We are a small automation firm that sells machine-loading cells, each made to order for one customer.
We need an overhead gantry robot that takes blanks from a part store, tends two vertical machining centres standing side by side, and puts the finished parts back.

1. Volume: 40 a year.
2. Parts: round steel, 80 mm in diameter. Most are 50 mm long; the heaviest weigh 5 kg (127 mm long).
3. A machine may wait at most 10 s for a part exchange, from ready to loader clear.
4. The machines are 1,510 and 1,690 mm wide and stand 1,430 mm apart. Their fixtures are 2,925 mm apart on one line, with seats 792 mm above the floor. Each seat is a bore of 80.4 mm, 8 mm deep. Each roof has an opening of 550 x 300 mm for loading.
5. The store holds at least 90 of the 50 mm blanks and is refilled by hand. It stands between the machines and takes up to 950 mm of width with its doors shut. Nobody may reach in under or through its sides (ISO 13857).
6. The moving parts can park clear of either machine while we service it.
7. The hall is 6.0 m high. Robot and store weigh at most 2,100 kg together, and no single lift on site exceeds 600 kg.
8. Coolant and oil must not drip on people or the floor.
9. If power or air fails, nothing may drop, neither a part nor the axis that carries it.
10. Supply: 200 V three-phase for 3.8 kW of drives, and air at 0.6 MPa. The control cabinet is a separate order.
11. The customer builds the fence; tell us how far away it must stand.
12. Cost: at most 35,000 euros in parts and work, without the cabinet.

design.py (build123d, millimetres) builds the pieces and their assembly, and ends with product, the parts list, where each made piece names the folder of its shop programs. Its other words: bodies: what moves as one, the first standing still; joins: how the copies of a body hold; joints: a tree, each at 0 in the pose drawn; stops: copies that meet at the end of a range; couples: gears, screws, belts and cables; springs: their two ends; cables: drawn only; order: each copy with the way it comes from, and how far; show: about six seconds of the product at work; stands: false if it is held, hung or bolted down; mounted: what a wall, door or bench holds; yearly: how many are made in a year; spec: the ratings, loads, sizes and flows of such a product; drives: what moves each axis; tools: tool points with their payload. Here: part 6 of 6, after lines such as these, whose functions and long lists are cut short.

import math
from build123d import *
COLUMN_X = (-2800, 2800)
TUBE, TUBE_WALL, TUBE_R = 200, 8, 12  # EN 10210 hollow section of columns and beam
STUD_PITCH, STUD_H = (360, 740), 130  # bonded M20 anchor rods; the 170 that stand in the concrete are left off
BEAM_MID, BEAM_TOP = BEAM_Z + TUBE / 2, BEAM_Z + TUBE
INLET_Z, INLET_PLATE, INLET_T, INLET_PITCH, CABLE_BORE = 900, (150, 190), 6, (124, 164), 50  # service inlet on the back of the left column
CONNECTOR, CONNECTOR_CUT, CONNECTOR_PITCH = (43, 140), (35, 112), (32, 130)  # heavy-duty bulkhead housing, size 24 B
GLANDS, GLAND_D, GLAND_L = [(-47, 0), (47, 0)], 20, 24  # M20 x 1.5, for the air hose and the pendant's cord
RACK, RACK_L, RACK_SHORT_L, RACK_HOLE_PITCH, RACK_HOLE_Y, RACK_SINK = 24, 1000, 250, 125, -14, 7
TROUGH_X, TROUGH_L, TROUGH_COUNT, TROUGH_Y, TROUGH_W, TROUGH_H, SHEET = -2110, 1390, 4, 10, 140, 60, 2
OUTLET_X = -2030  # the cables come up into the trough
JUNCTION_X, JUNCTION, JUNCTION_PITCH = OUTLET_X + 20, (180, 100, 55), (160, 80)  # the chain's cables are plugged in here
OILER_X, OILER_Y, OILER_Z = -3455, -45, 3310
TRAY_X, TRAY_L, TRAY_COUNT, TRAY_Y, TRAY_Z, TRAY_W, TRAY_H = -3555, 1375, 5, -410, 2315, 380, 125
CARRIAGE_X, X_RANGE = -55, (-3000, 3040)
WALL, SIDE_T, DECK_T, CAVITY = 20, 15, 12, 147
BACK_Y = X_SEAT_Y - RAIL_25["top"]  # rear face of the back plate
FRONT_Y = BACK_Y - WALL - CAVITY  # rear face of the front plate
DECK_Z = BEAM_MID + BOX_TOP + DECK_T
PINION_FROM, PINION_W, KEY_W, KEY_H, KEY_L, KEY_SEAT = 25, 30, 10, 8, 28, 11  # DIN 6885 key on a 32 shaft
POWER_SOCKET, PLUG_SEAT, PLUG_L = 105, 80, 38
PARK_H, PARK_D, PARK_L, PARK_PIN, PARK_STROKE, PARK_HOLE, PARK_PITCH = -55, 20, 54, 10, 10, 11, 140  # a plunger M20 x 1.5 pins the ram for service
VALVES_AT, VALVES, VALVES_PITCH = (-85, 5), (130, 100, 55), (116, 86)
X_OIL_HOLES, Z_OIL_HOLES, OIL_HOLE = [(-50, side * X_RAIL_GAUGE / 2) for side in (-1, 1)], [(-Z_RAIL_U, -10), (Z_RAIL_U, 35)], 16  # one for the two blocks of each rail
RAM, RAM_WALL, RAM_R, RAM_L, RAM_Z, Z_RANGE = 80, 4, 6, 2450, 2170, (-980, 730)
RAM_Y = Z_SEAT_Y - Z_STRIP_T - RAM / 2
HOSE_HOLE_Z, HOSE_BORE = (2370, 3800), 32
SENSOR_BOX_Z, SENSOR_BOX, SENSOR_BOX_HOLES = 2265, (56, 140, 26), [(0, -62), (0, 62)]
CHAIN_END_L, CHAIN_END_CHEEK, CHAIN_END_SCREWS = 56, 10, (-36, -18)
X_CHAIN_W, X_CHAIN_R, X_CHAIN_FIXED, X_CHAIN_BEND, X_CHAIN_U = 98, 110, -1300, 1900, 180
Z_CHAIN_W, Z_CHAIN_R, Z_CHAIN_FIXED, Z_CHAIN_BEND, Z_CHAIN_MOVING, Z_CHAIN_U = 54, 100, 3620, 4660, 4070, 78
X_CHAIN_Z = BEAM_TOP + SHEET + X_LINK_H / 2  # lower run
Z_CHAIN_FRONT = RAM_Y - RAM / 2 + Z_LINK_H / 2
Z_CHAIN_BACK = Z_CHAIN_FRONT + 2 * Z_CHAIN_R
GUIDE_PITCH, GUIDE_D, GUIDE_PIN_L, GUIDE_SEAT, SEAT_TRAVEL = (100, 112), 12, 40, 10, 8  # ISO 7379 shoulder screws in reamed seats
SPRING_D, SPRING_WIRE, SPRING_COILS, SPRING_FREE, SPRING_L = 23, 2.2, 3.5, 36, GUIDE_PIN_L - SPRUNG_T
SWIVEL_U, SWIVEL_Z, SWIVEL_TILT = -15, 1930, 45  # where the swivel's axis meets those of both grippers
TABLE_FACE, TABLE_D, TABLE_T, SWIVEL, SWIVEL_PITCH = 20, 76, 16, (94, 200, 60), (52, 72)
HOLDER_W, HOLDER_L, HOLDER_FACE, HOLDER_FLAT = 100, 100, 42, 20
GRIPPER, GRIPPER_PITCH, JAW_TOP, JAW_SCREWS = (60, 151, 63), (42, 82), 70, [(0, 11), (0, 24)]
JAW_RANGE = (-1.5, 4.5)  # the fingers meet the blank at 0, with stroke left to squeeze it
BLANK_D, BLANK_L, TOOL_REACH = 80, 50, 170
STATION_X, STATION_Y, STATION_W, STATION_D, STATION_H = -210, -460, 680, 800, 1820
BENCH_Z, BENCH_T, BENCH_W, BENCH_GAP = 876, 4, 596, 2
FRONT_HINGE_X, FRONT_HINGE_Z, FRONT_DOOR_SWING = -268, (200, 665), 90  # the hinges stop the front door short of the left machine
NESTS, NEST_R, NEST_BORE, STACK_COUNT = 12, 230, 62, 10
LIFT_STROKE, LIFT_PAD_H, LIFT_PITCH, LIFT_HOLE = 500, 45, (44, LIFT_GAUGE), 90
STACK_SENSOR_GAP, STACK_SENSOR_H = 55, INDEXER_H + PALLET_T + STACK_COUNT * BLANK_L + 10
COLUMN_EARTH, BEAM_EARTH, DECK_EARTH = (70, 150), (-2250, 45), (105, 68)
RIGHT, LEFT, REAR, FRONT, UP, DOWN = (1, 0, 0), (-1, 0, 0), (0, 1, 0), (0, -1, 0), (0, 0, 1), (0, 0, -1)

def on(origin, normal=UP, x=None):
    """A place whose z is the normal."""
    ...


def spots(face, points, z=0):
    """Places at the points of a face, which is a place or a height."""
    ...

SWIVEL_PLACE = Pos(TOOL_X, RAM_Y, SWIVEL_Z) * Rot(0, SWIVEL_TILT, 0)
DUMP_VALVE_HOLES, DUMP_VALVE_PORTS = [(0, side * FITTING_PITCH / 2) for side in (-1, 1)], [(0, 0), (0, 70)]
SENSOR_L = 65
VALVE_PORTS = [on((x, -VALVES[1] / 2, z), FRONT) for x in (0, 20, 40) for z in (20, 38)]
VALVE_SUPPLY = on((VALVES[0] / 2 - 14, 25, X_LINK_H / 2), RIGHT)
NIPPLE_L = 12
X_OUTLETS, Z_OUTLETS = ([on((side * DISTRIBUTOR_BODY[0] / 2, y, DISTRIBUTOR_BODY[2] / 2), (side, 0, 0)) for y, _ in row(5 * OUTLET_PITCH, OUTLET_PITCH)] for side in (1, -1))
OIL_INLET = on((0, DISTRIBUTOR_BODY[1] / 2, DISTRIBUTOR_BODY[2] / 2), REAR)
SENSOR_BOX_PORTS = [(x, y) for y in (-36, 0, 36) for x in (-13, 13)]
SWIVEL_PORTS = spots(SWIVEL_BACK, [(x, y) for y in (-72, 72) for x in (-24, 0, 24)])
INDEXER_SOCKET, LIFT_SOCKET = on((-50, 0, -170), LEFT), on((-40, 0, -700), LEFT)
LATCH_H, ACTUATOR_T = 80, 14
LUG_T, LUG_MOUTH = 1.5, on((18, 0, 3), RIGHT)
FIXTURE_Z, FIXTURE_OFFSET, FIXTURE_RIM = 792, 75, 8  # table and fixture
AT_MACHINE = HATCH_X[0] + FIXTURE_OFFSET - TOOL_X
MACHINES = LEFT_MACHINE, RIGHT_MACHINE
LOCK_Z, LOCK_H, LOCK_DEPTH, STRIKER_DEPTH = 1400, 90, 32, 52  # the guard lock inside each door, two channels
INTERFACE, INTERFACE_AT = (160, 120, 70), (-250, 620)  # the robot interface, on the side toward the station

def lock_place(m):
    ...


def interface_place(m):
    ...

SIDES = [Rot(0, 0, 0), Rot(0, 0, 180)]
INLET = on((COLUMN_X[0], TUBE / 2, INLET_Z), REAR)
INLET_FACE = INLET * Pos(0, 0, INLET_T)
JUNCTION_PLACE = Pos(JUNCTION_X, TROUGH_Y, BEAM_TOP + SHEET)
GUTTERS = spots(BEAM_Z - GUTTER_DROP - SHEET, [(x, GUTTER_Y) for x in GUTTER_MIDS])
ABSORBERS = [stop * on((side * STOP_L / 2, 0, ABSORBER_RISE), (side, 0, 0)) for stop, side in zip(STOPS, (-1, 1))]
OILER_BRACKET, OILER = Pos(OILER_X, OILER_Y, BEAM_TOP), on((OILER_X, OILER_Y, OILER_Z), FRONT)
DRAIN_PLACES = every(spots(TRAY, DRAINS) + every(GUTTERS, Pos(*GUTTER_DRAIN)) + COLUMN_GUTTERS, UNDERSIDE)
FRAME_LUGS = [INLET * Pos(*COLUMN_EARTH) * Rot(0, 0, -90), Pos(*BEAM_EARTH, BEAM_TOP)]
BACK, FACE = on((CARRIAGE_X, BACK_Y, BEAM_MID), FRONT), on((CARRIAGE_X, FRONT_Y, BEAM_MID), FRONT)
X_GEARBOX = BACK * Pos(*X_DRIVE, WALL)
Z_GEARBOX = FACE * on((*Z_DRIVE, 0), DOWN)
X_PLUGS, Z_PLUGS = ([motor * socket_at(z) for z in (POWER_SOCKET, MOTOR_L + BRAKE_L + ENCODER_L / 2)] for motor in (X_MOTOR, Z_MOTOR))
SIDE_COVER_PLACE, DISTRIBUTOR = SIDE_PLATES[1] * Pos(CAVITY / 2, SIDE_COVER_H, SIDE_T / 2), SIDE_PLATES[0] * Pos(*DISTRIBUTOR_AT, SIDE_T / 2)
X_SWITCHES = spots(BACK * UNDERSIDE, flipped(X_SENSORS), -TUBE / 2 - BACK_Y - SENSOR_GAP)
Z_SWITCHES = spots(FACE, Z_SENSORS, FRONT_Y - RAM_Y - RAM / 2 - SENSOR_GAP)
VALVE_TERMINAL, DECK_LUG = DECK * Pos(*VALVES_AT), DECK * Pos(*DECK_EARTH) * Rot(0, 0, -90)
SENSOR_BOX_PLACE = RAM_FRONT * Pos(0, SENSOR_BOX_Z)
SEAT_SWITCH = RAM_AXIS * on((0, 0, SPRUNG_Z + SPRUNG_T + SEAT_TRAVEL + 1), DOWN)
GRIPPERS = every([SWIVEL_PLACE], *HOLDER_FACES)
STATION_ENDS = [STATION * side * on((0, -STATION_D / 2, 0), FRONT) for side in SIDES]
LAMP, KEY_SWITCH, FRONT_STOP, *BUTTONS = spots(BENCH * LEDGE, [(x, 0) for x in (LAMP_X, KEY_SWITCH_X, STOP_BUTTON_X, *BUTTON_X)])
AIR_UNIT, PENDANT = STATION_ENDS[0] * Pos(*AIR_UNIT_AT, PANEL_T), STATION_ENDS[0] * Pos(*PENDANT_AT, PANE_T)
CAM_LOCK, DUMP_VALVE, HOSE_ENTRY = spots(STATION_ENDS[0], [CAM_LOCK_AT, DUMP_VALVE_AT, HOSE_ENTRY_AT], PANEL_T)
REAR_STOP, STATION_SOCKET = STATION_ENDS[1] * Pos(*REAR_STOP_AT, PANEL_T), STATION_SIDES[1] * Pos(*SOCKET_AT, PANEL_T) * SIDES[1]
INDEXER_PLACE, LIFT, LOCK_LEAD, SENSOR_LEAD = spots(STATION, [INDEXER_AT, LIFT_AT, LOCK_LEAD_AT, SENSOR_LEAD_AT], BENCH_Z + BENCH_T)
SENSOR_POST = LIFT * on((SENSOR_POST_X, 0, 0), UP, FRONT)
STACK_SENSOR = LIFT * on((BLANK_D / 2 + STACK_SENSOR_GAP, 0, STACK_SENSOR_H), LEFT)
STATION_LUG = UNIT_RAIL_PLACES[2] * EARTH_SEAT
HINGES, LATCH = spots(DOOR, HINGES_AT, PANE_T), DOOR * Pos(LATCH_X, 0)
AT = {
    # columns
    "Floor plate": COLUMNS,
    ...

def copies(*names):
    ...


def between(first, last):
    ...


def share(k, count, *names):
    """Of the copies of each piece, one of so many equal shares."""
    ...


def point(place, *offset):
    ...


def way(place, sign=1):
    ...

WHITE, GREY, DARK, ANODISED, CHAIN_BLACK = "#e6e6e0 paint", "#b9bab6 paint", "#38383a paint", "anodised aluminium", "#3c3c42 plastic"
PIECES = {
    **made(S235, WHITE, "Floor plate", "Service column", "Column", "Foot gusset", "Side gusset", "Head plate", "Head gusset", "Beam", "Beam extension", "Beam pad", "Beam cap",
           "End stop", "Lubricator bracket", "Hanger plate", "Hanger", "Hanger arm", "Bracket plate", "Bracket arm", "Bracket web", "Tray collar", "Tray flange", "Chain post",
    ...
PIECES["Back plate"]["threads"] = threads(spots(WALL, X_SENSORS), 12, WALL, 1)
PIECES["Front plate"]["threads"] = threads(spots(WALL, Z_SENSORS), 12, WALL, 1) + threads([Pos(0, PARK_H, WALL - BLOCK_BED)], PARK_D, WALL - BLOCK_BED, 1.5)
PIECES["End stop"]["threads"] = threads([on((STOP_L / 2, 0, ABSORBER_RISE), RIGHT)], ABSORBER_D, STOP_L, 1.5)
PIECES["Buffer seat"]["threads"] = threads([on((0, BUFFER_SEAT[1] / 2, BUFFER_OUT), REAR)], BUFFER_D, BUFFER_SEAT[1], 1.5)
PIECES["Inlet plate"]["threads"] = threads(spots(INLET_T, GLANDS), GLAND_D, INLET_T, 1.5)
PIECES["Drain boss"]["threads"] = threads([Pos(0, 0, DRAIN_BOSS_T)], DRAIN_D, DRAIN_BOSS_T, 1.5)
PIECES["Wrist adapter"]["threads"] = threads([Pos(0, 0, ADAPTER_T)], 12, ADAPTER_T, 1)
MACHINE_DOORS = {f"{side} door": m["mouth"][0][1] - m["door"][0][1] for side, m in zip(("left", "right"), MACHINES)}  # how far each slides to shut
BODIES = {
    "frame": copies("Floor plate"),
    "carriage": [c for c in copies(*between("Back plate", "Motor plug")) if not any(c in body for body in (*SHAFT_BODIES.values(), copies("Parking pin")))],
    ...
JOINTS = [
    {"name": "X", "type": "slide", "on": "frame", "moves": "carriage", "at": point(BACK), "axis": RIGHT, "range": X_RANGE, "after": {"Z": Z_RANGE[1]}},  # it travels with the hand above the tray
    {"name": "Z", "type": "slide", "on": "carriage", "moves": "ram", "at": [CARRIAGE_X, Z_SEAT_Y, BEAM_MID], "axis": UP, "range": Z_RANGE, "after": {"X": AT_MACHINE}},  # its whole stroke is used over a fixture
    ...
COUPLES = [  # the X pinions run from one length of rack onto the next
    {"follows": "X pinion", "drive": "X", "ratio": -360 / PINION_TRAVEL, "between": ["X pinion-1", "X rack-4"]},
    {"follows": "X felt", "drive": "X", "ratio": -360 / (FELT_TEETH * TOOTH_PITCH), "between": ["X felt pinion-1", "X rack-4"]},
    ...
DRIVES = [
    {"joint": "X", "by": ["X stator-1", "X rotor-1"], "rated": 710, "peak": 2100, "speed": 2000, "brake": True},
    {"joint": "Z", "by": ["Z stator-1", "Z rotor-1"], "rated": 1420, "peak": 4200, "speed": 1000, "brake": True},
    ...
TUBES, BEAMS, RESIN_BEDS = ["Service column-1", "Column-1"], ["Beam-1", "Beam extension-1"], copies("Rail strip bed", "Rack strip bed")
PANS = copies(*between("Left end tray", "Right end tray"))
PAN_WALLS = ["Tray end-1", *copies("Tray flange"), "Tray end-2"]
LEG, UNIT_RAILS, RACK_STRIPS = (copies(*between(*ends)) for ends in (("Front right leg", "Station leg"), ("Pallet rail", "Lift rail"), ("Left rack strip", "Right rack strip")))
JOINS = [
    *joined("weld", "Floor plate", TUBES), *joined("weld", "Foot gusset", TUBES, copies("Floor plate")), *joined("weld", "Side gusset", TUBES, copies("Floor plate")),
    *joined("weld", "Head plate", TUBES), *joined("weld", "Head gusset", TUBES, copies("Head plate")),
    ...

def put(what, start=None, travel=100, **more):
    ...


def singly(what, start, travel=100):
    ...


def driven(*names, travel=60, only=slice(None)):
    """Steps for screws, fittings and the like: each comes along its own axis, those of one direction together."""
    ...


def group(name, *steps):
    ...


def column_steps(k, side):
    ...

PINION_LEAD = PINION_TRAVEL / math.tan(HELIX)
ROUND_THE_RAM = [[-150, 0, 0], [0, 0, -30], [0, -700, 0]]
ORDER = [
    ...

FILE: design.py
    put("@station", FRONT, 1200), *[put(copies("Blank")[k::STACK_COUNT], path=[[0, 0, (STACK_COUNT + 2 - k) * BLANK_L], [50, 50, 0], [0, 0, 400]]) for k in range(STACK_COUNT)],
    # columns and beam
    *column_steps(0, LEFT), *column_steps(1, RIGHT), *driven("Jack screw", "Foot stud", "Foot washer", "Foot nut", travel=STUD_H),
    group("beam", put("Beam-1"), put("Beam extension-1", RIGHT), put(copies("Beam pad"), DOWN), *driven("Beam cap")),
    # jack screws in the rails' threads set each strip to an alignment laser; its own screws are tightened once the resin is hard
    group("beam with guides", put("@beam"), *driven("Beam grommet"), put(RESIN_BEDS, in_place="poured"), *singly(copies("Rail strip") + RACK_STRIPS, FRONT), *driven("Strip screw"),
          *singly(copies("X rail", "X rail end"), FRONT), *driven("X rail screw"),
          *singly(copies("X rack", "X rack end"), FRONT), *driven("X rack screw", "X rack dowel")),
    put("@beam with guides", UP, 300),
    *[put(copies(name)[k::2], path=[[0, 0, -50], [0, side * 400, 0]]) for name in ("Head washer", "Head bolt") for k, side in enumerate((1, -1))],
    *driven(*between("Inlet plate", "Connector screw"), "Hand hole cover", "Cover screw", "Earth lug", "Earth screw", travel=120),
    *singly(copies("Feed trough", "Trough"), UP), *driven("Trough screw", "Junction box", "Junction box screw", "X chain anchor", "X anchor screw", "X flag", "X flag screw", "Lubricator bracket", "Lubricator bracket screw", travel=80),
    put(copies("Lubricator", "Lubricator tank", "Lubricator motor"), FRONT), *driven("Lubricator screw", travel=130),
    # tray
    *[step for k, hanger in enumerate(copies("Hanger"), 1) for step in (
        group(f"hanger {k}", put(f"Hanger plate-{k}"), put(hanger, DOWN), put(f"Hanger arm-{k}", FRONT)), put(f"@hanger {k}", DOWN))],
    *[step for k in (1, 2) for step in (
        group(f"bracket {k}", put(f"Bracket plate-{k}"), put(f"Bracket arm-{k}", FRONT), put(f"Bracket web-{k}", FRONT)), put(f"@bracket {k}", FRONT))],
    *driven("Bracket screw", "Arm plug", "Arm rivet nut"),
    *[step for k, pan in enumerate(PANS) for step in (
        group(f"pan {k + 1}", put(pan), put(PAN_WALLS[2 * k:2 * k + 2], UP, 150), *singly(share(k - 1, 3, "Tray collar"), UP, 150), put(f"Drain boss-{k + 1}", DOWN)), put(f"@pan {k + 1}", FRONT, 500))],
    *driven("Tray seal", "Tray screw", travel=150), *driven("Tray bolt", "Tray nut"),
    put(copies("Gutter spacer"), DOWN), *[step for k, gutter in enumerate(copies("Gutter")) for step in (
        group(f"gutter {k + 1}", put(gutter), put(share(k, 2, "Gutter end"), UP), put(f"Drain boss-{TRAY_COUNT + k + 1}", DOWN)), put(f"@gutter {k + 1}", DOWN))],
    *driven("Gutter seal", "Gutter screw"),
    *[step for k, gutter in enumerate(copies("Column gutter")) for step in (
        group(f"column gutter {k + 1}", put(gutter), put(share(k, 2, "Column gutter end"), UP), put(f"Drain boss-{TRAY_COUNT + len(GUTTERS) + k + 1}", DOWN)), put(f"@column gutter {k + 1}", FRONT))],
    *driven("Column gutter screw"), *driven("Drain cock", only=slice(len(DRAIN_PLACES))),
    # the carriage slides on from the right end; its drive is turned into mesh along the helix
    *[group(f"side {k + 1}", put(plate), *driven("Side dowel", only=slice(4 * k, 4 * k + 4))) for k, plate in enumerate(copies("Stepped side plate", "Side plate"))],
    group("carriage back", put("Back plate-1"), put(copies("X block"), REAR), *driven("X block screw", "X oil fitting"), put("@side 1", FRONT), put("@side 2", FRONT), *driven("Back plate screw"),
          put("Deck cheek-1", REAR), put("Ear gusset-1", RIGHT), *driven("Cheek screw", "Ear gusset screw", travel=200), *driven("Oil distributor", "Distributor screw"),
          *driven("Limit switch", "Limit switch nut", only=slice(2)), *driven("Mesh nut", "Mesh screw"), put(copies("X felt axle", "X felt pinion"), REAR)),
    put("@carriage back", RIGHT, 3900), *driven("End stop", "End stop screw", "Absorber nut", travel=120),
    *[put([f"Shock absorber-{k}", f"Absorber reservoir-{k}"], way(place), 200) for k, place in enumerate(ABSORBERS, 1)],
    group("X gearing", put(copies("X gearbox", "X planet carrier", "X gearbox input")), put("X key-1", REAR), put("X pinion-1", REAR), *driven("X end washer", "X end screw")),
    put("@X gearing", path=[[0, -RACK, 0], [0, -300, 0]], lead=PINION_LEAD, at=point(X_GEARBOX)), *driven("X gearbox screw", travel=170),
    group("carriage front", put("Front plate-1"), put(copies("Z block"), FRONT), *driven("Z block screw", "Z oil fitting"), put(copies("Z gearbox", "Z planet carrier", "Z gearbox input"), REAR),
          *driven("Z gearbox screw", "Buffer seat", "Buffer seat screw", "Buffer", "Buffer nut", travel=120)),
    put("@carriage front", FRONT, 250), *driven("Front plate screw", "Deck", "Deck screw"),
    # both motors go into the closed carriage, and are changed the same way once chain post or hood is off
    put(copies("X motor", "X stator", "X rotor", "X brake", "X encoder"), UP, 250), *driven("X motor screw", travel=230),
    put(copies("Z motor", "Z stator", "Z rotor", "Z brake", "Z encoder"), REAR, 300), *driven("Z motor screw", travel=230), *driven("Motor plug", "Encoder plug", travel=15),
    *driven("Valve terminal", "Valve screw", "Valve fitting", "Side cover", "Side cover screw", "Deck earth lug", "Deck earth screw", "Post riser", "Chain post", "Post screw",
            "Z chain anchor", "Z anchor screw", "X chain tow end", "X tow screw"),
    put("Motor hood-1", UP, 200), *driven("Hood screw"),
    # the crane lowers the ram into its blocks by an eye bolt, and holds it until the parking pin is in
    group("ram tube", put("Ram-1"), put("Ram flange-1", DOWN), put("Ram cap-1", UP), *singly(copies("Ram rail strip", "Ram rack strip"), REAR)),
    group("ram", put("@ram tube"), *driven("Z rail", "Z rail screw", "Z rack", "Z rack screw", "Z rack dowel", "Ram grommet")),
    put("@ram", UP, 1600), put(copies("Parking plunger", "Parking pin"), path=[[0, 60, 0], [0, 0, -200], [-300, 0, 0], [0, -900, 0]]),
    *[put(copy, path=[[0, 5, 0], *ROUND_THE_RAM]) for copy in copies("Ram stop")], *driven("Ram stop screw"), put(copies("Ram stop dowel"), path=[[0, 30, 0], *ROUND_THE_RAM]),
    *driven("Limit switch", "Limit switch nut", only=slice(2, 4)),
    put("Z pinion-1", path=[[0, -PINION_W - 2, 0], [0, -150, 0]], lead=PINION_LEAD, at=point(Z_GEARBOX)), put("Z key-1", FRONT), *driven("Z end washer", "Z end screw"),
    put(copies("Z felt axle", "Z felt pinion"), FRONT), *driven("Mesh set screw"),
    *driven("Tow plate", "Tow plate screw", "Z chain tow end", "Z tow screw", "Z flag", "Z flag screw", "Sensor box", "Sensor box screw"),
    put("X energy chain-1", in_place="opened"), put("Z energy chain-1", in_place="opened"),  # the last links snap into the end brackets

    # the head is built on the bench
    group("head", put("Sprung plate-1"), *driven("Guide bush", "Free bush"), group("neck", put("Neck-1"), *driven("Neck dowel")), put("@neck", DOWN), *driven("Neck screw", "Seat spring"),
          group("adapter", put("Wrist adapter-1"), *driven("Wrist dowel", "Seat switch", "Seat switch nut")), put("@adapter", UP), *driven("Guide pin", travel=68),
          put(copies("Swivel unit", "Swivel table"), way(SWIVEL_PLACE, -1)), *driven("Swivel screw"), *driven("Swivel fitting", "Table fitting", travel=15),
          group("holder", put("Gripper holder-1"), *driven("Holder dowel")), put("@holder", way(SWIVEL_PLACE, -1)), *driven("Holder screw", travel=90),
          *[put([f"Gripper-{k}", f"Gripper jaw-{2 * k - 1}", f"Gripper jaw-{2 * k}"], way(place)) for k, place in enumerate(GRIPPERS, 1)],
          *driven("Gripper screw", "Gripper fitting", "Centring sleeve", "Finger", "Finger screw", travel=90)),
    put("@head", path=[[0, 0, -40], [0, -220, 0], [0, 0, 150], [0, -600, 0]]), *driven("Wrist screw", travel=32), *driven("Workpiece", travel=400),
]

# ---------------------------------------------------------------- cables and hoses
BLACK_CABLE, ORANGE_CABLE, GREEN_CABLE, AIR_HOSE, OIL_LINE = "black rubber", "orange plastic", "green plastic", "#2f8fd0 plastic", "#d9d2b8 plastic"
BEND = 3.5  # bend radius, in diameters
OIL_LANE = -34  # the front place in the beam's chain
EARTH_WIRE = "#9ab82e plastic"
PORT_DEPTH = 5  # a hose ends so far above a fitting's seat


def laid(body, radius, *corners):
    """The points of a cable that runs straight from corner to corner and is bent round each."""
    corners = [Vector(c) for c in corners]
    legs = [(b - a).normalized() for a, b in zip(corners, corners[1:])]
    points = [(corners[0], legs[0])]
    for at, before, after in zip(corners[1:], legs, legs[1:]):
        back = max(radius * math.tan(math.radians(before.get_angle(after)) / 2), 3)
        points += [(at - before * back, before), (at + after * back, after)]
    return [[body, [round(v, 2) for v in at], [round(v, 3) for v in heading]] for at, heading in [*points, (corners[-1], legs[-1])]]


def cable(d, finish, *runs):
    points = [p for run in runs for p in run]
    return {"d": d, "finish": finish, "through": [p for p, before in zip(points, [None, *points]) if not before or math.dist(p[1], before[1]) > 2]}


def lead(d, finish, body, *corners):
    return cable(d, finish, laid(body, BEND * d, *corners))


def in_bundle(k, radius):
    return radius * math.cos(k * math.tau / 8), radius * math.sin(k * math.tau / 8)


def carried(u, y, z):
    return CARRIAGE_X + u, y, z


def riser(d, finish, k, u=None):
    """From the inlet plate up the column, along inside the beam and up into the junction box."""
    a, b = in_bundle(k, 16)
    x, out = COLUMN_X[0] + a, (OUTLET_X + a, TROUGH_Y + b)
    start = [point(INLET_FACE, a / 2, -2 * b), (x, b, INLET_Z + 2 * b)] if u is None else [point(INLET, u, 0), point(INLET, u, 0, -TUBE / 2), (x, b, INLET_Z + 300)]
    return lead(d, finish, "frame", *start, (x, b, BEAM_MID - a), (*out, BEAM_MID - a), (*out, BEAM_TOP + SHEET))


def through_x_chain(lane):
    y, turn = TROUGH_Y + lane, X_CHAIN_BEND + X_CHAIN_R
    return laid("carriage", X_CHAIN_R, (X_CHAIN_BEND, y, X_CHAIN_Z), (turn, y, X_CHAIN_Z), (turn, y, UPPER_RUN), carried(TOW_MOUTH, y, UPPER_RUN))


def resting_run(axis, fixed, moving, width):
    anchor, bend = AT[f"{axis} chain anchor"][0], AT[f"{axis} energy chain"][0]
    length, heading = (anchor.inverse() * bend).position.X - 10, way(anchor * on((0, 0, 0), RIGHT))
    return [cable(width / 2, CHAIN_BLACK, [[fixed, point(anchor, 10, lane), heading], [moving, point(anchor, length, lane), heading]]) for lane in (-width / 4, width / 4)]


def feeder(d, finish, lane, turn_u, *ends):
    """From the junction box through the beam's chain to a plug on the carriage."""
    y = TROUGH_Y + lane
    return cable(d, finish, laid("frame", BEND * d, (JUNCTION_X + JUNCTION[0] / 2, y, X_CHAIN_Z), (X_CHAIN_FIXED, y, X_CHAIN_Z)), through_x_chain(lane),
                 laid("carriage", BEND * d, carried(TOW_MOUTH, y, UPPER_RUN), carried(turn_u, y, UPPER_RUN), *ends))


def into(place, straight, end=PLUG_L):
    return point(place, 0, 0, end + straight), point(place, 0, 0, end)


def down_the_ram(d, start, lane, layer, k):
    """From the valve terminal over the ram's chain, into the ram and down to its lower hole."""
    (p, q), u, back, front = in_bundle(k, 9), Z_CHAIN_U + lane, Z_CHAIN_BACK + layer, Z_CHAIN_FRONT - layer
    top, y, low, high = Z_CHAIN_BEND + Z_CHAIN_R + layer, RAM_Y + p, HOSE_HOLE_Z[0] + q, HOSE_HOLE_Z[1] - q
    return (laid("carriage", BEND * d, *start, carried(u, back, Z_CHAIN_FIXED - 130 + 2 * layer), carried(u, back, Z_CHAIN_FIXED))
            + laid("ram", Z_CHAIN_R + layer, carried(u, back, Z_CHAIN_BEND), carried(u, back, top), carried(u, front, top), carried(u, front, Z_CHAIN_MOVING))
            + laid("ram", BEND * d, carried(u, front, Z_CHAIN_MOVING), carried(u, front, high + 140), carried(u, y, high), carried(q, y, high), carried(q, y, low), carried(RAM / 2, y, low)))


def out_of_ram(k, u):
    p, q = in_bundle(k, 9)
    return [carried(reach, RAM_Y + p, HOSE_HOLE_Z[0] + q) for reach in (RAM / 2, u)]


def head_hose(valve, swivel, lane, layer, k):
    port = SWIVEL_PLACE * swivel
    knee = point(port, 0, 0, 95 - swivel.position.X / 2)
    exit_run = out_of_ram(k, knee[0] - CARRIAGE_X)
    middle = (Vector(knee) + Vector(exit_run[1])) / 2
    return cable(6, AIR_HOSE, down_the_ram(6, into(VALVE_TERMINAL * valve, 70 - valve.position.X / 2, PORT_DEPTH)[::-1], lane, layer, k),
                 laid("ram", 40, *exit_run, middle)[:-1], laid("wrist", 60, middle, knee, point(port, 0, 0, PORT_DEPTH))[1:])


def up_to_deck(switch, u, y, top):
    """From a switch in a plate of the carriage, past the distributor to the left wall and up to the deck."""
    x, _, z = switch.position
    past = [carried(u + 30, y, z), carried(u + 30, y, BEAM_MID + 60), carried(u, y, BEAM_MID + 110)] if z < BEAM_MID else [carried(u, y, z)]
    return point(switch, 0, 0, -SENSOR_L), (x, y, z), *past, carried(u, y, top)


def oil_line(outlet, lane, hole, *beyond):
    """From the distributor along the inside of a plate, and into a hole in it."""
    start = point(DISTRIBUTOR * outlet, 0, 0, NIPPLE_L)
    return cable(4, OIL_LINE, laid("carriage", 12, start, (start[0], lane, start[2]), (hole[0], lane, hole[2]), hole, *beyond))


def oil_lines(axis, plate, holes, lane, outlets):
    """To the four blocks of an axis, and to its felt pinion."""
    ends = [point(fitting, 0, 0, NIPPLE_L) for fitting in AT[f"{axis} oil fitting"]]
    ways = [point(plate, u, h + side) for side in (-2.5, 2.5) for u, h in holes]
    return [*[oil_line(outlet, lane, (x, end[1], z), end) for outlet, (x, _, z), end in zip(outlets, ways, ends)], oil_line(outlets[-1], lane, point(AT[f"{axis} felt axle"][0], 0, 0, 16))]


def up_to_inlet(gland, x, y):
    """From the floor beside the left column up to a gland of the inlet plate."""
    end = point(gland, 0, 0, GLAND_L / 2)
    return (x, y, ON_FLOOR), (x, y, 200), (end[0], y, INLET_Z - 150), (end[0], y, INLET_Z), end


def to_socket(k, d, finish, *corners, before=()):
    """Inside the station: on from the last corner, up or down to the height of its place in the connector."""
    port = STATION_SOCKET * on((0, 10 * k - 50, 0), DOWN)
    return cable(d, finish, before, laid("frame", BEND * d, *corners, (*corners[-1][:2], port.position.Z), *into(port, 60, 0)))


def terminal(contacts, x=0):
    return into(contacts * on((x, -20, -BENCH_T - 30), FRONT), 28, 0)[::-1]


def lock_lead(m):
    """Inside a machine, from the lock of its door to the interface box."""
    (x, y, z), floor, inside = point(lock_place(m), 12, LOCK_H / 2, LOCK_DEPTH / 2), m["z"][1] + 3, point(interface_place(m), 0, 0, -50)
    return lead(5, BLACK_CABLE, "frame", (x, y, z), (x, y, floor), (inside[0], y, floor), (*inside[:2], floor), inside, point(interface_place(m)))


def from_ledge(contacts):
    """From the back of a contact block, over the front door into the cabinet."""
    start, (x, y, z) = into(contacts * on((-8, 0, -BENCH_T - 43), DOWN), 25, 0)[::-1]
    return start, (x, y, z), (x, y + 120, z)


def on_front_door(d, x, *corners):
    """Along the inside of the front door and down beside its hinges, where the line hangs in a slack loop."""
    _, y, z = corners[-1]
    return laid("front door", BEND * d, *corners, (STATION_X + x, y, z), (STATION_X + x, y, LOOP_Z + 130))


def behind_front_door(x):
    return [point(STATION_ENDS[0], x, LOOP_Z, -depth) for depth in (200, 300)]


UPPER_RUN, TOW_MOUTH = X_CHAIN_Z + 2 * X_CHAIN_R, X_CHAIN_U - CHAIN_END_L + 10
BOX_SOCKETS = spots(SENSOR_BOX_PLACE, SENSOR_BOX_PORTS, SENSOR_BOX[2] + 10)
HEAD_LANES = [*BOX_SOCKETS[:2], BOX_SOCKETS[0] * Pos(-SENSOR_BOX_PORTS[0][0], 0)]  # the third lead hangs between the other two
BOX_TRUNK = SENSOR_BOX_PLACE * on((0, SENSOR_BOX[1] / 2, SENSOR_BOX[2] / 2), REAR)
NODE_INPUTS = [VALVE_TERMINAL * on((14 - VALVES[0] / 2, y, z), LEFT) for z in (26, 18) for y in (-20, 0)]
NODE_TRUNK = VALVE_TERMINAL * on((VALVES[0] / 2 - 14, -35, 38), RIGHT)
OILER_OUTLETS = [OILER * on((58, 30, z), RIGHT) for z in (30, 15)]
AIR_INLET, PENDANT_OUTLET = AIR_UNIT * on((-75, 0, 28), LEFT), PENDANT * on((0, -90, 40), FRONT)
STATION_EARTH_PIN, STACK_SENSOR_PIN = (STATION_SOCKET * on((-12, y, 0), DOWN) for y in (-50, -5))
ON_FLOOR, LOOP_Z, LOOP_X = 5, 220, (-190, -210, -230)
CORD_TRAIL = [(STATION_X, -955), (-100, -1340), (-220, -1450), (-610, -1200), (-890, -1120), (-820, -1690), (-910, -1810), (-1270, -1610), (-1620, -1460), (-1760, -1810), (-2120, -1710), (-2485, -1100)]

# Supplies, from the control cabinet (left out) through the connectors on the left column and on the station:
#   200 V three-phase, behind breaker and main contactor: servo drives with overload trip and safe torque off, 1.5 kW (10 A, 30 A peak) for each of X and Z,
#     0.4 kW (3 A, 9 A peak) for each of indexer and lift; X and Z each have a braking resistor (30 ohm, 600 W), whose thermal switch sets off a stop
#   24 V, 8 A: four brakes (2.5 A), three guard locks (1.5 A), bus node, valve coils and switches (1.2 A), lubricator (0.9 A), interfaces, pendant, buttons and stack sensor (1.1 A)
#   5 V, 0.2 A: each encoder, from its drive;  air, 0.6 MPa: through the station's connector, service unit and dump valve to the column's bulkhead union
# X motor, Z motor: their drives, 4 x 1.5 mm2 screened, with 2 x 0.75 mm2 from the drive's brake output (orange, M23). Their encoders: the feedback inputs (green, M17).
# Indexer, lift: their drives, by one hybrid cable each for motor, brake and encoder; the pallet turns only with the lift down. Every brake closes without power. There is no fan.
# Stack sensor: 24 V, 0 V and an input of the controller, through the station's connector. The lift stops 10 after it sees the top part, and sinks by one part's
#   length before another is laid on; if it sees none, the nest is empty.
# Lubricator: a timed 24 V output, given only while the carriage is over the gutters.
# Valve coils and the four limit switches: the valve terminal's bus node, fed by the bus cable.
# Seat, swivel and gripper switches: the sensor box, whose trunk goes to the same node; the grippers' pass through the swivel's feed-through.
#   An M12 socket has 24 V on pin 1, 0 V on pin 3 and signals on pins 4 and 2: seat, swivel and each gripper have a socket and a lead of their own.
# Safety controller, two channels each: both stop buttons, the pendant's stop and enabling switch, the key switch, the guard locks of the station's door and of
#   both machines' doors and of the fence's gate, and both machines' own stop circuits, which it opens in turn.
# Fence gate: its guard lock (24 V, 0.5 A) and the reset button outside the fence come with the robot and are wired straight to the cabinet.
#   Once the gate has been open, the axes run in automatic only after that reset.
# A stop: the drives brake at peak force (X in 0.2 s, Z in 0.1 s); after 0.3 s the brakes close while the drives still hold, and after 0.5 s torque and main contactor go off.
#   The valve coils drop at once: the closed centre holds the swivel, the dump valve vents the supply, and springs and check valves keep the parts in the grippers.
# A lock frees its door only at standstill. With a door open the axes move only in teach mode, at 250 mm/s, while the enabling switch is held.
# Machine interfaces, in: cycle finished, spindle stopped, table in position, fixture open, fixture shut; out: clamp, unclamp, loader clear, cycle start.
#   The ram goes down into a machine only with the first three given and that machine's door locked.
# Push buttons, the pendant's keys and the pressure switch, which stops the cycle under 0.45 MPa: inputs of the controller. The pilot lamp: one of its outputs.
# Earth: a core of each motor cable, and a 4 mm2 wire each to column, beam, deck and the station's frame.
CABLES = [
    *resting_run("X", "frame", "carriage", X_CHAIN_W), *resting_run("Z", "carriage", "ram", Z_CHAIN_W),
    *[riser(d, finish, k) for k, d, finish in ((0, 11, ORANGE_CABLE), (1, 7, GREEN_CABLE), (2, 11, ORANGE_CABLE), (3, 7, GREEN_CABLE), (5, 4, EARTH_WIRE), (6, 9, BLACK_CABLE), (7, 6, BLACK_CABLE))],
    riser(10, AIR_HOSE, 4, GLANDS[0][0]),
    feeder(7, GREEN_CABLE, -27, 62, *into(X_PLUGS[1], 34)),
    feeder(11, ORANGE_CABLE, -17, 30, *into(X_PLUGS[0], 40)),
    feeder(11, ORANGE_CABLE, -5, 56, *into(Z_PLUGS[0], 42)),
    feeder(9, BLACK_CABLE, 12, 40, *into(VALVE_TERMINAL * VALVE_SUPPLY * Pos(-22, 0), 14, 20)),
    feeder(7, GREEN_CABLE, 21, 52, *into(Z_PLUGS[1], 38)),
    feeder(10, AIR_HOSE, 31, 40, *into(VALVE_TERMINAL * VALVE_SUPPLY, 14, 20)),
    # earth: column, beam, carriage and station
    lead(4, EARTH_WIRE, "frame", point(INLET, CONNECTOR[0] / 2, 50, 18), point(INLET, COLUMN_EARTH[0], 50, 18), point(INLET, COLUMN_EARTH[0], 100, 18), *into(FRAME_LUGS[0] * LUG_MOUTH, 12, 0)),
    lead(4, EARTH_WIRE, "frame", *into(JUNCTION_PLACE * on((-JUNCTION[0] / 2, 25, 20), LEFT), 25, 0)[::-1], *into(FRAME_LUGS[1] * LUG_MOUTH, 30, 0)),
    feeder(4, EARTH_WIRE, 4, DECK_EARTH[0] + 10, *into(DECK_LUG * LUG_MOUTH, 20, 0)),
    lead(4, EARTH_WIRE, "frame", *into(STATION_LUG * LUG_MOUTH, 20, 0)[::-1], point(STATION_EARTH_PIN, 0, 60, 30), *into(STATION_EARTH_PIN, 30, 0)),
    # limit switches
    *[lead(4, BLACK_CABLE, "carriage", *up_to_deck(switch, u, y, socket.position.Z), carried(u, *point(socket)[1:]), point(socket))
      for switch, socket, (u, y) in zip(X_SWITCHES[::-1] + Z_SWITCHES[::-1], NODE_INPUTS, ((-163, -251), (-169, -247), (-162, -243), (-168, -242)))],
    # six hoses and the sensor trunk go down the ram
    *[head_hose(VALVE_PORTS[2 * column + upper], SWIVEL_PORTS[3 * (1 - upper) + column], 8 * column - 13, 8 * upper - 4, k)
      for upper, places in enumerate(((7, 0, 1), (6, 3, 2))) for column, k in enumerate(places)],
    cable(7, BLACK_CABLE, down_the_ram(7, into(NODE_TRUNK, 100, 0)[::-1], 13, 0, 4),
          laid("ram", BEND * 7, *out_of_ram(4, 72), carried(72, BOX_TRUNK.position.Y - 10, HOSE_HOLE_Z[0]), *into(BOX_TRUNK, 35, 0))),
    # seat switch, the swivel's own switches and those that pass through it
    lead(4, BLACK_CABLE, "ram", point(SEAT_SWITCH, 0, 0, -SENSOR_L), carried(0, RAM_Y, RAM_Z + 60), out_of_ram(5, 0)[1], out_of_ram(5, 62)[1],
         point(BOX_SOCKETS[5], 49, 0, 20), *into(BOX_SOCKETS[5], 20, 0)),
    *[cable(5, BLACK_CABLE, laid("ram", 20, *into(socket, 50, 0)[::-1], point(lane, 0, -60, 50)), laid("wrist", 20, point(lane, 0, -200, 50), *into(SWIVEL_PLACE * on((0, -SWIVEL[1] / 2, z), FRONT), 26, 0)))
      for socket, lane, z in zip(BOX_SOCKETS, HEAD_LANES, (52, 82, 67))],
    # from the swivel's table to the grippers
    *[lead(6, AIR_HOSE, "hand", *into(table, 75, PORT_DEPTH)[::-1], *into(gripper, 50, PORT_DEPTH)) for table, gripper in zip(AT["Table fitting"], AT["Gripper fitting"])],
    *[lead(4, BLACK_CABLE, "hand", *into(SWIVEL_PLACE * side * Rot(0, 0, 125) * on((TABLE_D / 2, 0, TABLE_FACE + 6), RIGHT), 36, 0)[::-1], *into(gripper * on((21, GRIPPER[1] / 2, 28), REAR), 22, 0))
      for side, gripper in zip(SIDES, GRIPPERS)],
    # station: air and pendant; nothing lies on the floor at the loading door
    to_socket(0, 10, BLACK_CABLE, *behind_front_door(LOOP_X[0]),
              before=on_front_door(10, LOOP_X[0], *into(AIR_INLET, 40, 0)[::-1], point(AIR_UNIT, -115, -120, 34), point(HOSE_ENTRY, 0, 0, 42), point(HOSE_ENTRY, 0, 0, -60))),
    lead(10, "white plastic", "front door", point(AIR_UNIT, 75, 0, 28), point(DUMP_VALVE, -22, 0, 28)),
    cable(10, AIR_HOSE, on_front_door(10, LOOP_X[1], point(DUMP_VALVE, 0, 0, -14), point(DUMP_VALVE, 0, 0, -60)),
          laid("frame", BEND * 10, *behind_front_door(LOOP_X[1]), point(STATION_ENDS[0], LOOP_X[1], ON_FLOOR, -300), (-600, -400, ON_FLOOR), (-2460, -400, ON_FLOOR),
               *up_to_inlet(AT["Air bulkhead"][0], -2460, 400))),
    lead(8, "#b03028 plastic", "frame", *into(PENDANT_OUTLET, 80, 0)[::-1], (*CORD_TRAIL[0], BENCH_Z + 60), *[(*at, ON_FLOOR) for at in CORD_TRAIL], *up_to_inlet(AT["Cord gland"][0], CORD_TRAIL[-1][0], 360),
         point(INLET_FACE, *GLANDS[1], -50), point(INLET_FACE, 0, 50, -50), point(INLET_FACE, 0, 50)),
    # pilot lamp and push buttons (looped from one to the next), stop buttons, key switch, dump valve, door lock, indexer, lift and stack sensor, whose lead is tied to its post
    *[lead(5, BLACK_CABLE, "frame", *terminal(a, 7), *terminal(b, -7)[::-1]) for a, b in zip([LAMP, *BUTTONS], BUTTONS)],
    to_socket(1, 6, BLACK_CABLE, *from_ledge(LAMP)),
    to_socket(2, 6, BLACK_CABLE, *from_ledge(FRONT_STOP)),
    to_socket(3, 6, BLACK_CABLE, *terminal(AT["Stop contacts"][1])),
    to_socket(4, 5, BLACK_CABLE, *from_ledge(KEY_SWITCH)),
    to_socket(5, 5, BLACK_CABLE, *behind_front_door(LOOP_X[2]), before=on_front_door(5, LOOP_X[2], *[point(DUMP_VALVE, *DUMP_VALVE_PORTS[1], z) for z in (-14, -60)])),
    to_socket(6, 5, BLACK_CABLE, point(LATCH, 18, -LATCH_H / 2, -20), point(LATCH, 18, -300, -20), point(LOCK_LEAD, 0, 0, 50)),
    to_socket(7, 9, ORANGE_CABLE, *into(INDEXER_PLACE * INDEXER_SOCKET, 150, 0)[::-1]),
    to_socket(8, 9, ORANGE_CABLE, *into(LIFT * LIFT_SOCKET, 40, 0)[::-1]),
    lead(4, BLACK_CABLE, "frame", *into(STACK_SENSOR, -22, -SENSOR_L)[::-1], *[point(SENSOR_POST, 0, y, z) for y, z in ((72, STACK_SENSOR_H - 50), (8, STACK_SENSOR_H - 120), (8, 160), (25, 110), (25, 60))],
         point(SENSOR_LEAD, 0, 0, 60), (*point(SENSOR_LEAD)[:2], STACK_SENSOR_PIN.position.Z), *into(STACK_SENSOR_PIN, 60, 0)),
    # machines: each door lock to its interface box, and each box under the station to the connector
    *[lock_lead(m) for m in MACHINES],
    *[to_socket(k, 9, BLACK_CABLE, (x, y, z - INTERFACE[1] / 2), (x, y, ON_FLOOR), (rise, y + 80, ON_FLOOR))
      for k, rise, (x, y, z) in zip((9, 10), (-440, -400), [point(interface_place(m), 0, 0, INTERFACE[2] / 2) for m in MACHINES])],
    # lubricator: its supply, the oil line to the carriage and the ten from the distributor
    lead(6, BLACK_CABLE, "frame", *into(JUNCTION_PLACE * on((-JUNCTION[0] / 2, 0, 20), LEFT), 25, 0)[::-1], (TROUGH_X - 150, TROUGH_Y, BEAM_TOP + 3), (OILER_X + 88, TROUGH_Y, BEAM_TOP + 3),
         *into(OILER_OUTLETS[1], 30, 0)),
    cable(4, OIL_LINE, laid("frame", 20, *into(OILER_OUTLETS[0], 30, 0)[::-1], *[(x, TROUGH_Y - JUNCTION[1] / 2 - 8, BEAM_TOP + 5) for x in (OILER_X + 88, JUNCTION_X + JUNCTION[0])],
                            *[(x, TROUGH_Y + OIL_LANE, X_CHAIN_Z) for x in (X_CHAIN_FIXED - 200, X_CHAIN_FIXED)]),
          through_x_chain(OIL_LANE), laid("carriage", 12, *[carried(u, TROUGH_Y + OIL_LANE, UPPER_RUN) for u in (TOW_MOUTH, 105)], carried(105, -98, DECK_Z + 3), carried(-100, -98, DECK_Z + 3),
                                          carried(-100, DISTRIBUTOR.position.Y, DECK_Z + 3), (*point(DISTRIBUTOR * OIL_INLET)[:2], DECK_Z + 14), point(DISTRIBUTOR * OIL_INLET, 0, 0, NIPPLE_L))),
    *oil_lines("X", BACK, X_OIL_HOLES, BACK_Y - WALL - 12, [X_OUTLETS[k] for k in (0, 3, 1, 4, 2)]),
    *oil_lines("Z", FACE, Z_OIL_HOLES, FRONT_Y + 11, [Z_OUTLETS[k] for k in (0, 2, 1, 3, 4)]),
]

# ---------------------------------------------------------------- a cycle: the doors shut, the part goes into the left machine's fixture, and from there onto the lift in the empty nest
TOOL_Z = SWIVEL_Z - TOOL_REACH
LIFTED = LIFT_STROKE - 5
AT_STACK = BENCH_Z + BENCH_T + LIFT_PAD_H + LIFTED + BLANK_L / 2 - TOOL_Z
AT_FIXTURE, SEATED = FIXTURE_Z + BLANK_L / 2 - TOOL_Z, 6  # the seat switch trips at 5
SHOW = [
    {"move": {"Z": Z_RANGE[1], "jaw A": JAW_RANGE[1], **MACHINE_DOORS}, "seconds": 0.8},
    {"move": {"X": AT_MACHINE, "swivel": 180, "pallet": 360 / NESTS}, "seconds": 1},
    {"move": {"Z": AT_FIXTURE, "lift": LIFTED}, "seconds": 1.7},
    {"move": {"Z": AT_FIXTURE - SEATED, "seat": SEATED}, "seconds": 0.1},
    {"move": {"Z": AT_FIXTURE, "seat": 0}, "seconds": 0.1},
    {"move": {"jaw B": JAW_RANGE[1]}, "seconds": 0.2},
    {"move": {"jaw B": 0}, "seconds": 0.2},
    {"move": {"Z": Z_RANGE[1]}, "seconds": 1.7},
    {"move": {"X": 0, "jaw A": 0}, "seconds": 1},
    {"move": {"Z": AT_STACK}, "seconds": 1.1},
    {"move": {"jaw B": JAW_RANGE[1]}, "seconds": 0.2},
    {"move": {"Z": AT_STACK + BLANK_L, "workpiece": BLANK_L}, "seconds": 0.2},
]

product = {
    "name": "Two-column overhead gantry loader",
    "yearly": 40,
    "pieces": PIECES,
    "bodies": BODIES,
    "joins": JOINS,
    "joints": JOINTS,
    "couples": COUPLES,
    "drives": DRIVES,
    "stops": [{"joint": "seat", "at": 0, "between": ["Sprung plate-1", "Guide pin-1"]}, {"joint": "seat", "at": SEAT_TRAVEL, "between": ["Guide bush-1", "Wrist adapter-1"]},
              {"joint": "door", "at": 0, "between": ["Door magnet-1", "Door switch-1"]}, {"joint": "door", "at": 180, "between": ["Door leaf-1", "Hinge-1"]},
              {"joint": "front door", "at": 0, "between": ["Front door-1", "Front right leg-1"]}, {"joint": "front door", "at": FRONT_DOOR_SWING, "between": ["Front door leaf-1", "Front hinge-1"]},
              *[{"joint": "lock", "at": end, "between": ["Lock insert-1", "Cam lock-1"]} for end in (0, 90)],
              *[{"joint": "parking pin", "at": end, "between": ["Parking pin-1", "Parking plunger-1"]} for end in (0, PARK_STROKE)],
              *[{"joint": name, "at": travel, "between": [f"{side} machine striker-1", f"{side} machine lock-1"]} for side, (name, travel) in zip(("Left", "Right"), MACHINE_DOORS.items())]],
    "springs": [{"copy": copy, "from": ["wrist", point(place)], "to": ["ram", point(place, 0, 0, SPRING_L)]} for copy, place in zip(copies("Seat spring"), AT["Seat spring"])],
    "tools": [{"on": copy, "at": point(place, 0, 0, TOOL_REACH - HOLDER_FACE), "payload_kg": 5} for copy, place in zip(copies("Gripper"), GRIPPERS)],
    "cables": CABLES,
    "stands": False,
    "mounted": copies("Floor plate", "Foot stud", "Levelling foot"),  # the studs are bonded into the floor
    "order": ORDER,
    "show": SHOW,
    "spec": {"grams": 1895000, "volts": 200, "watts": 3800},
}
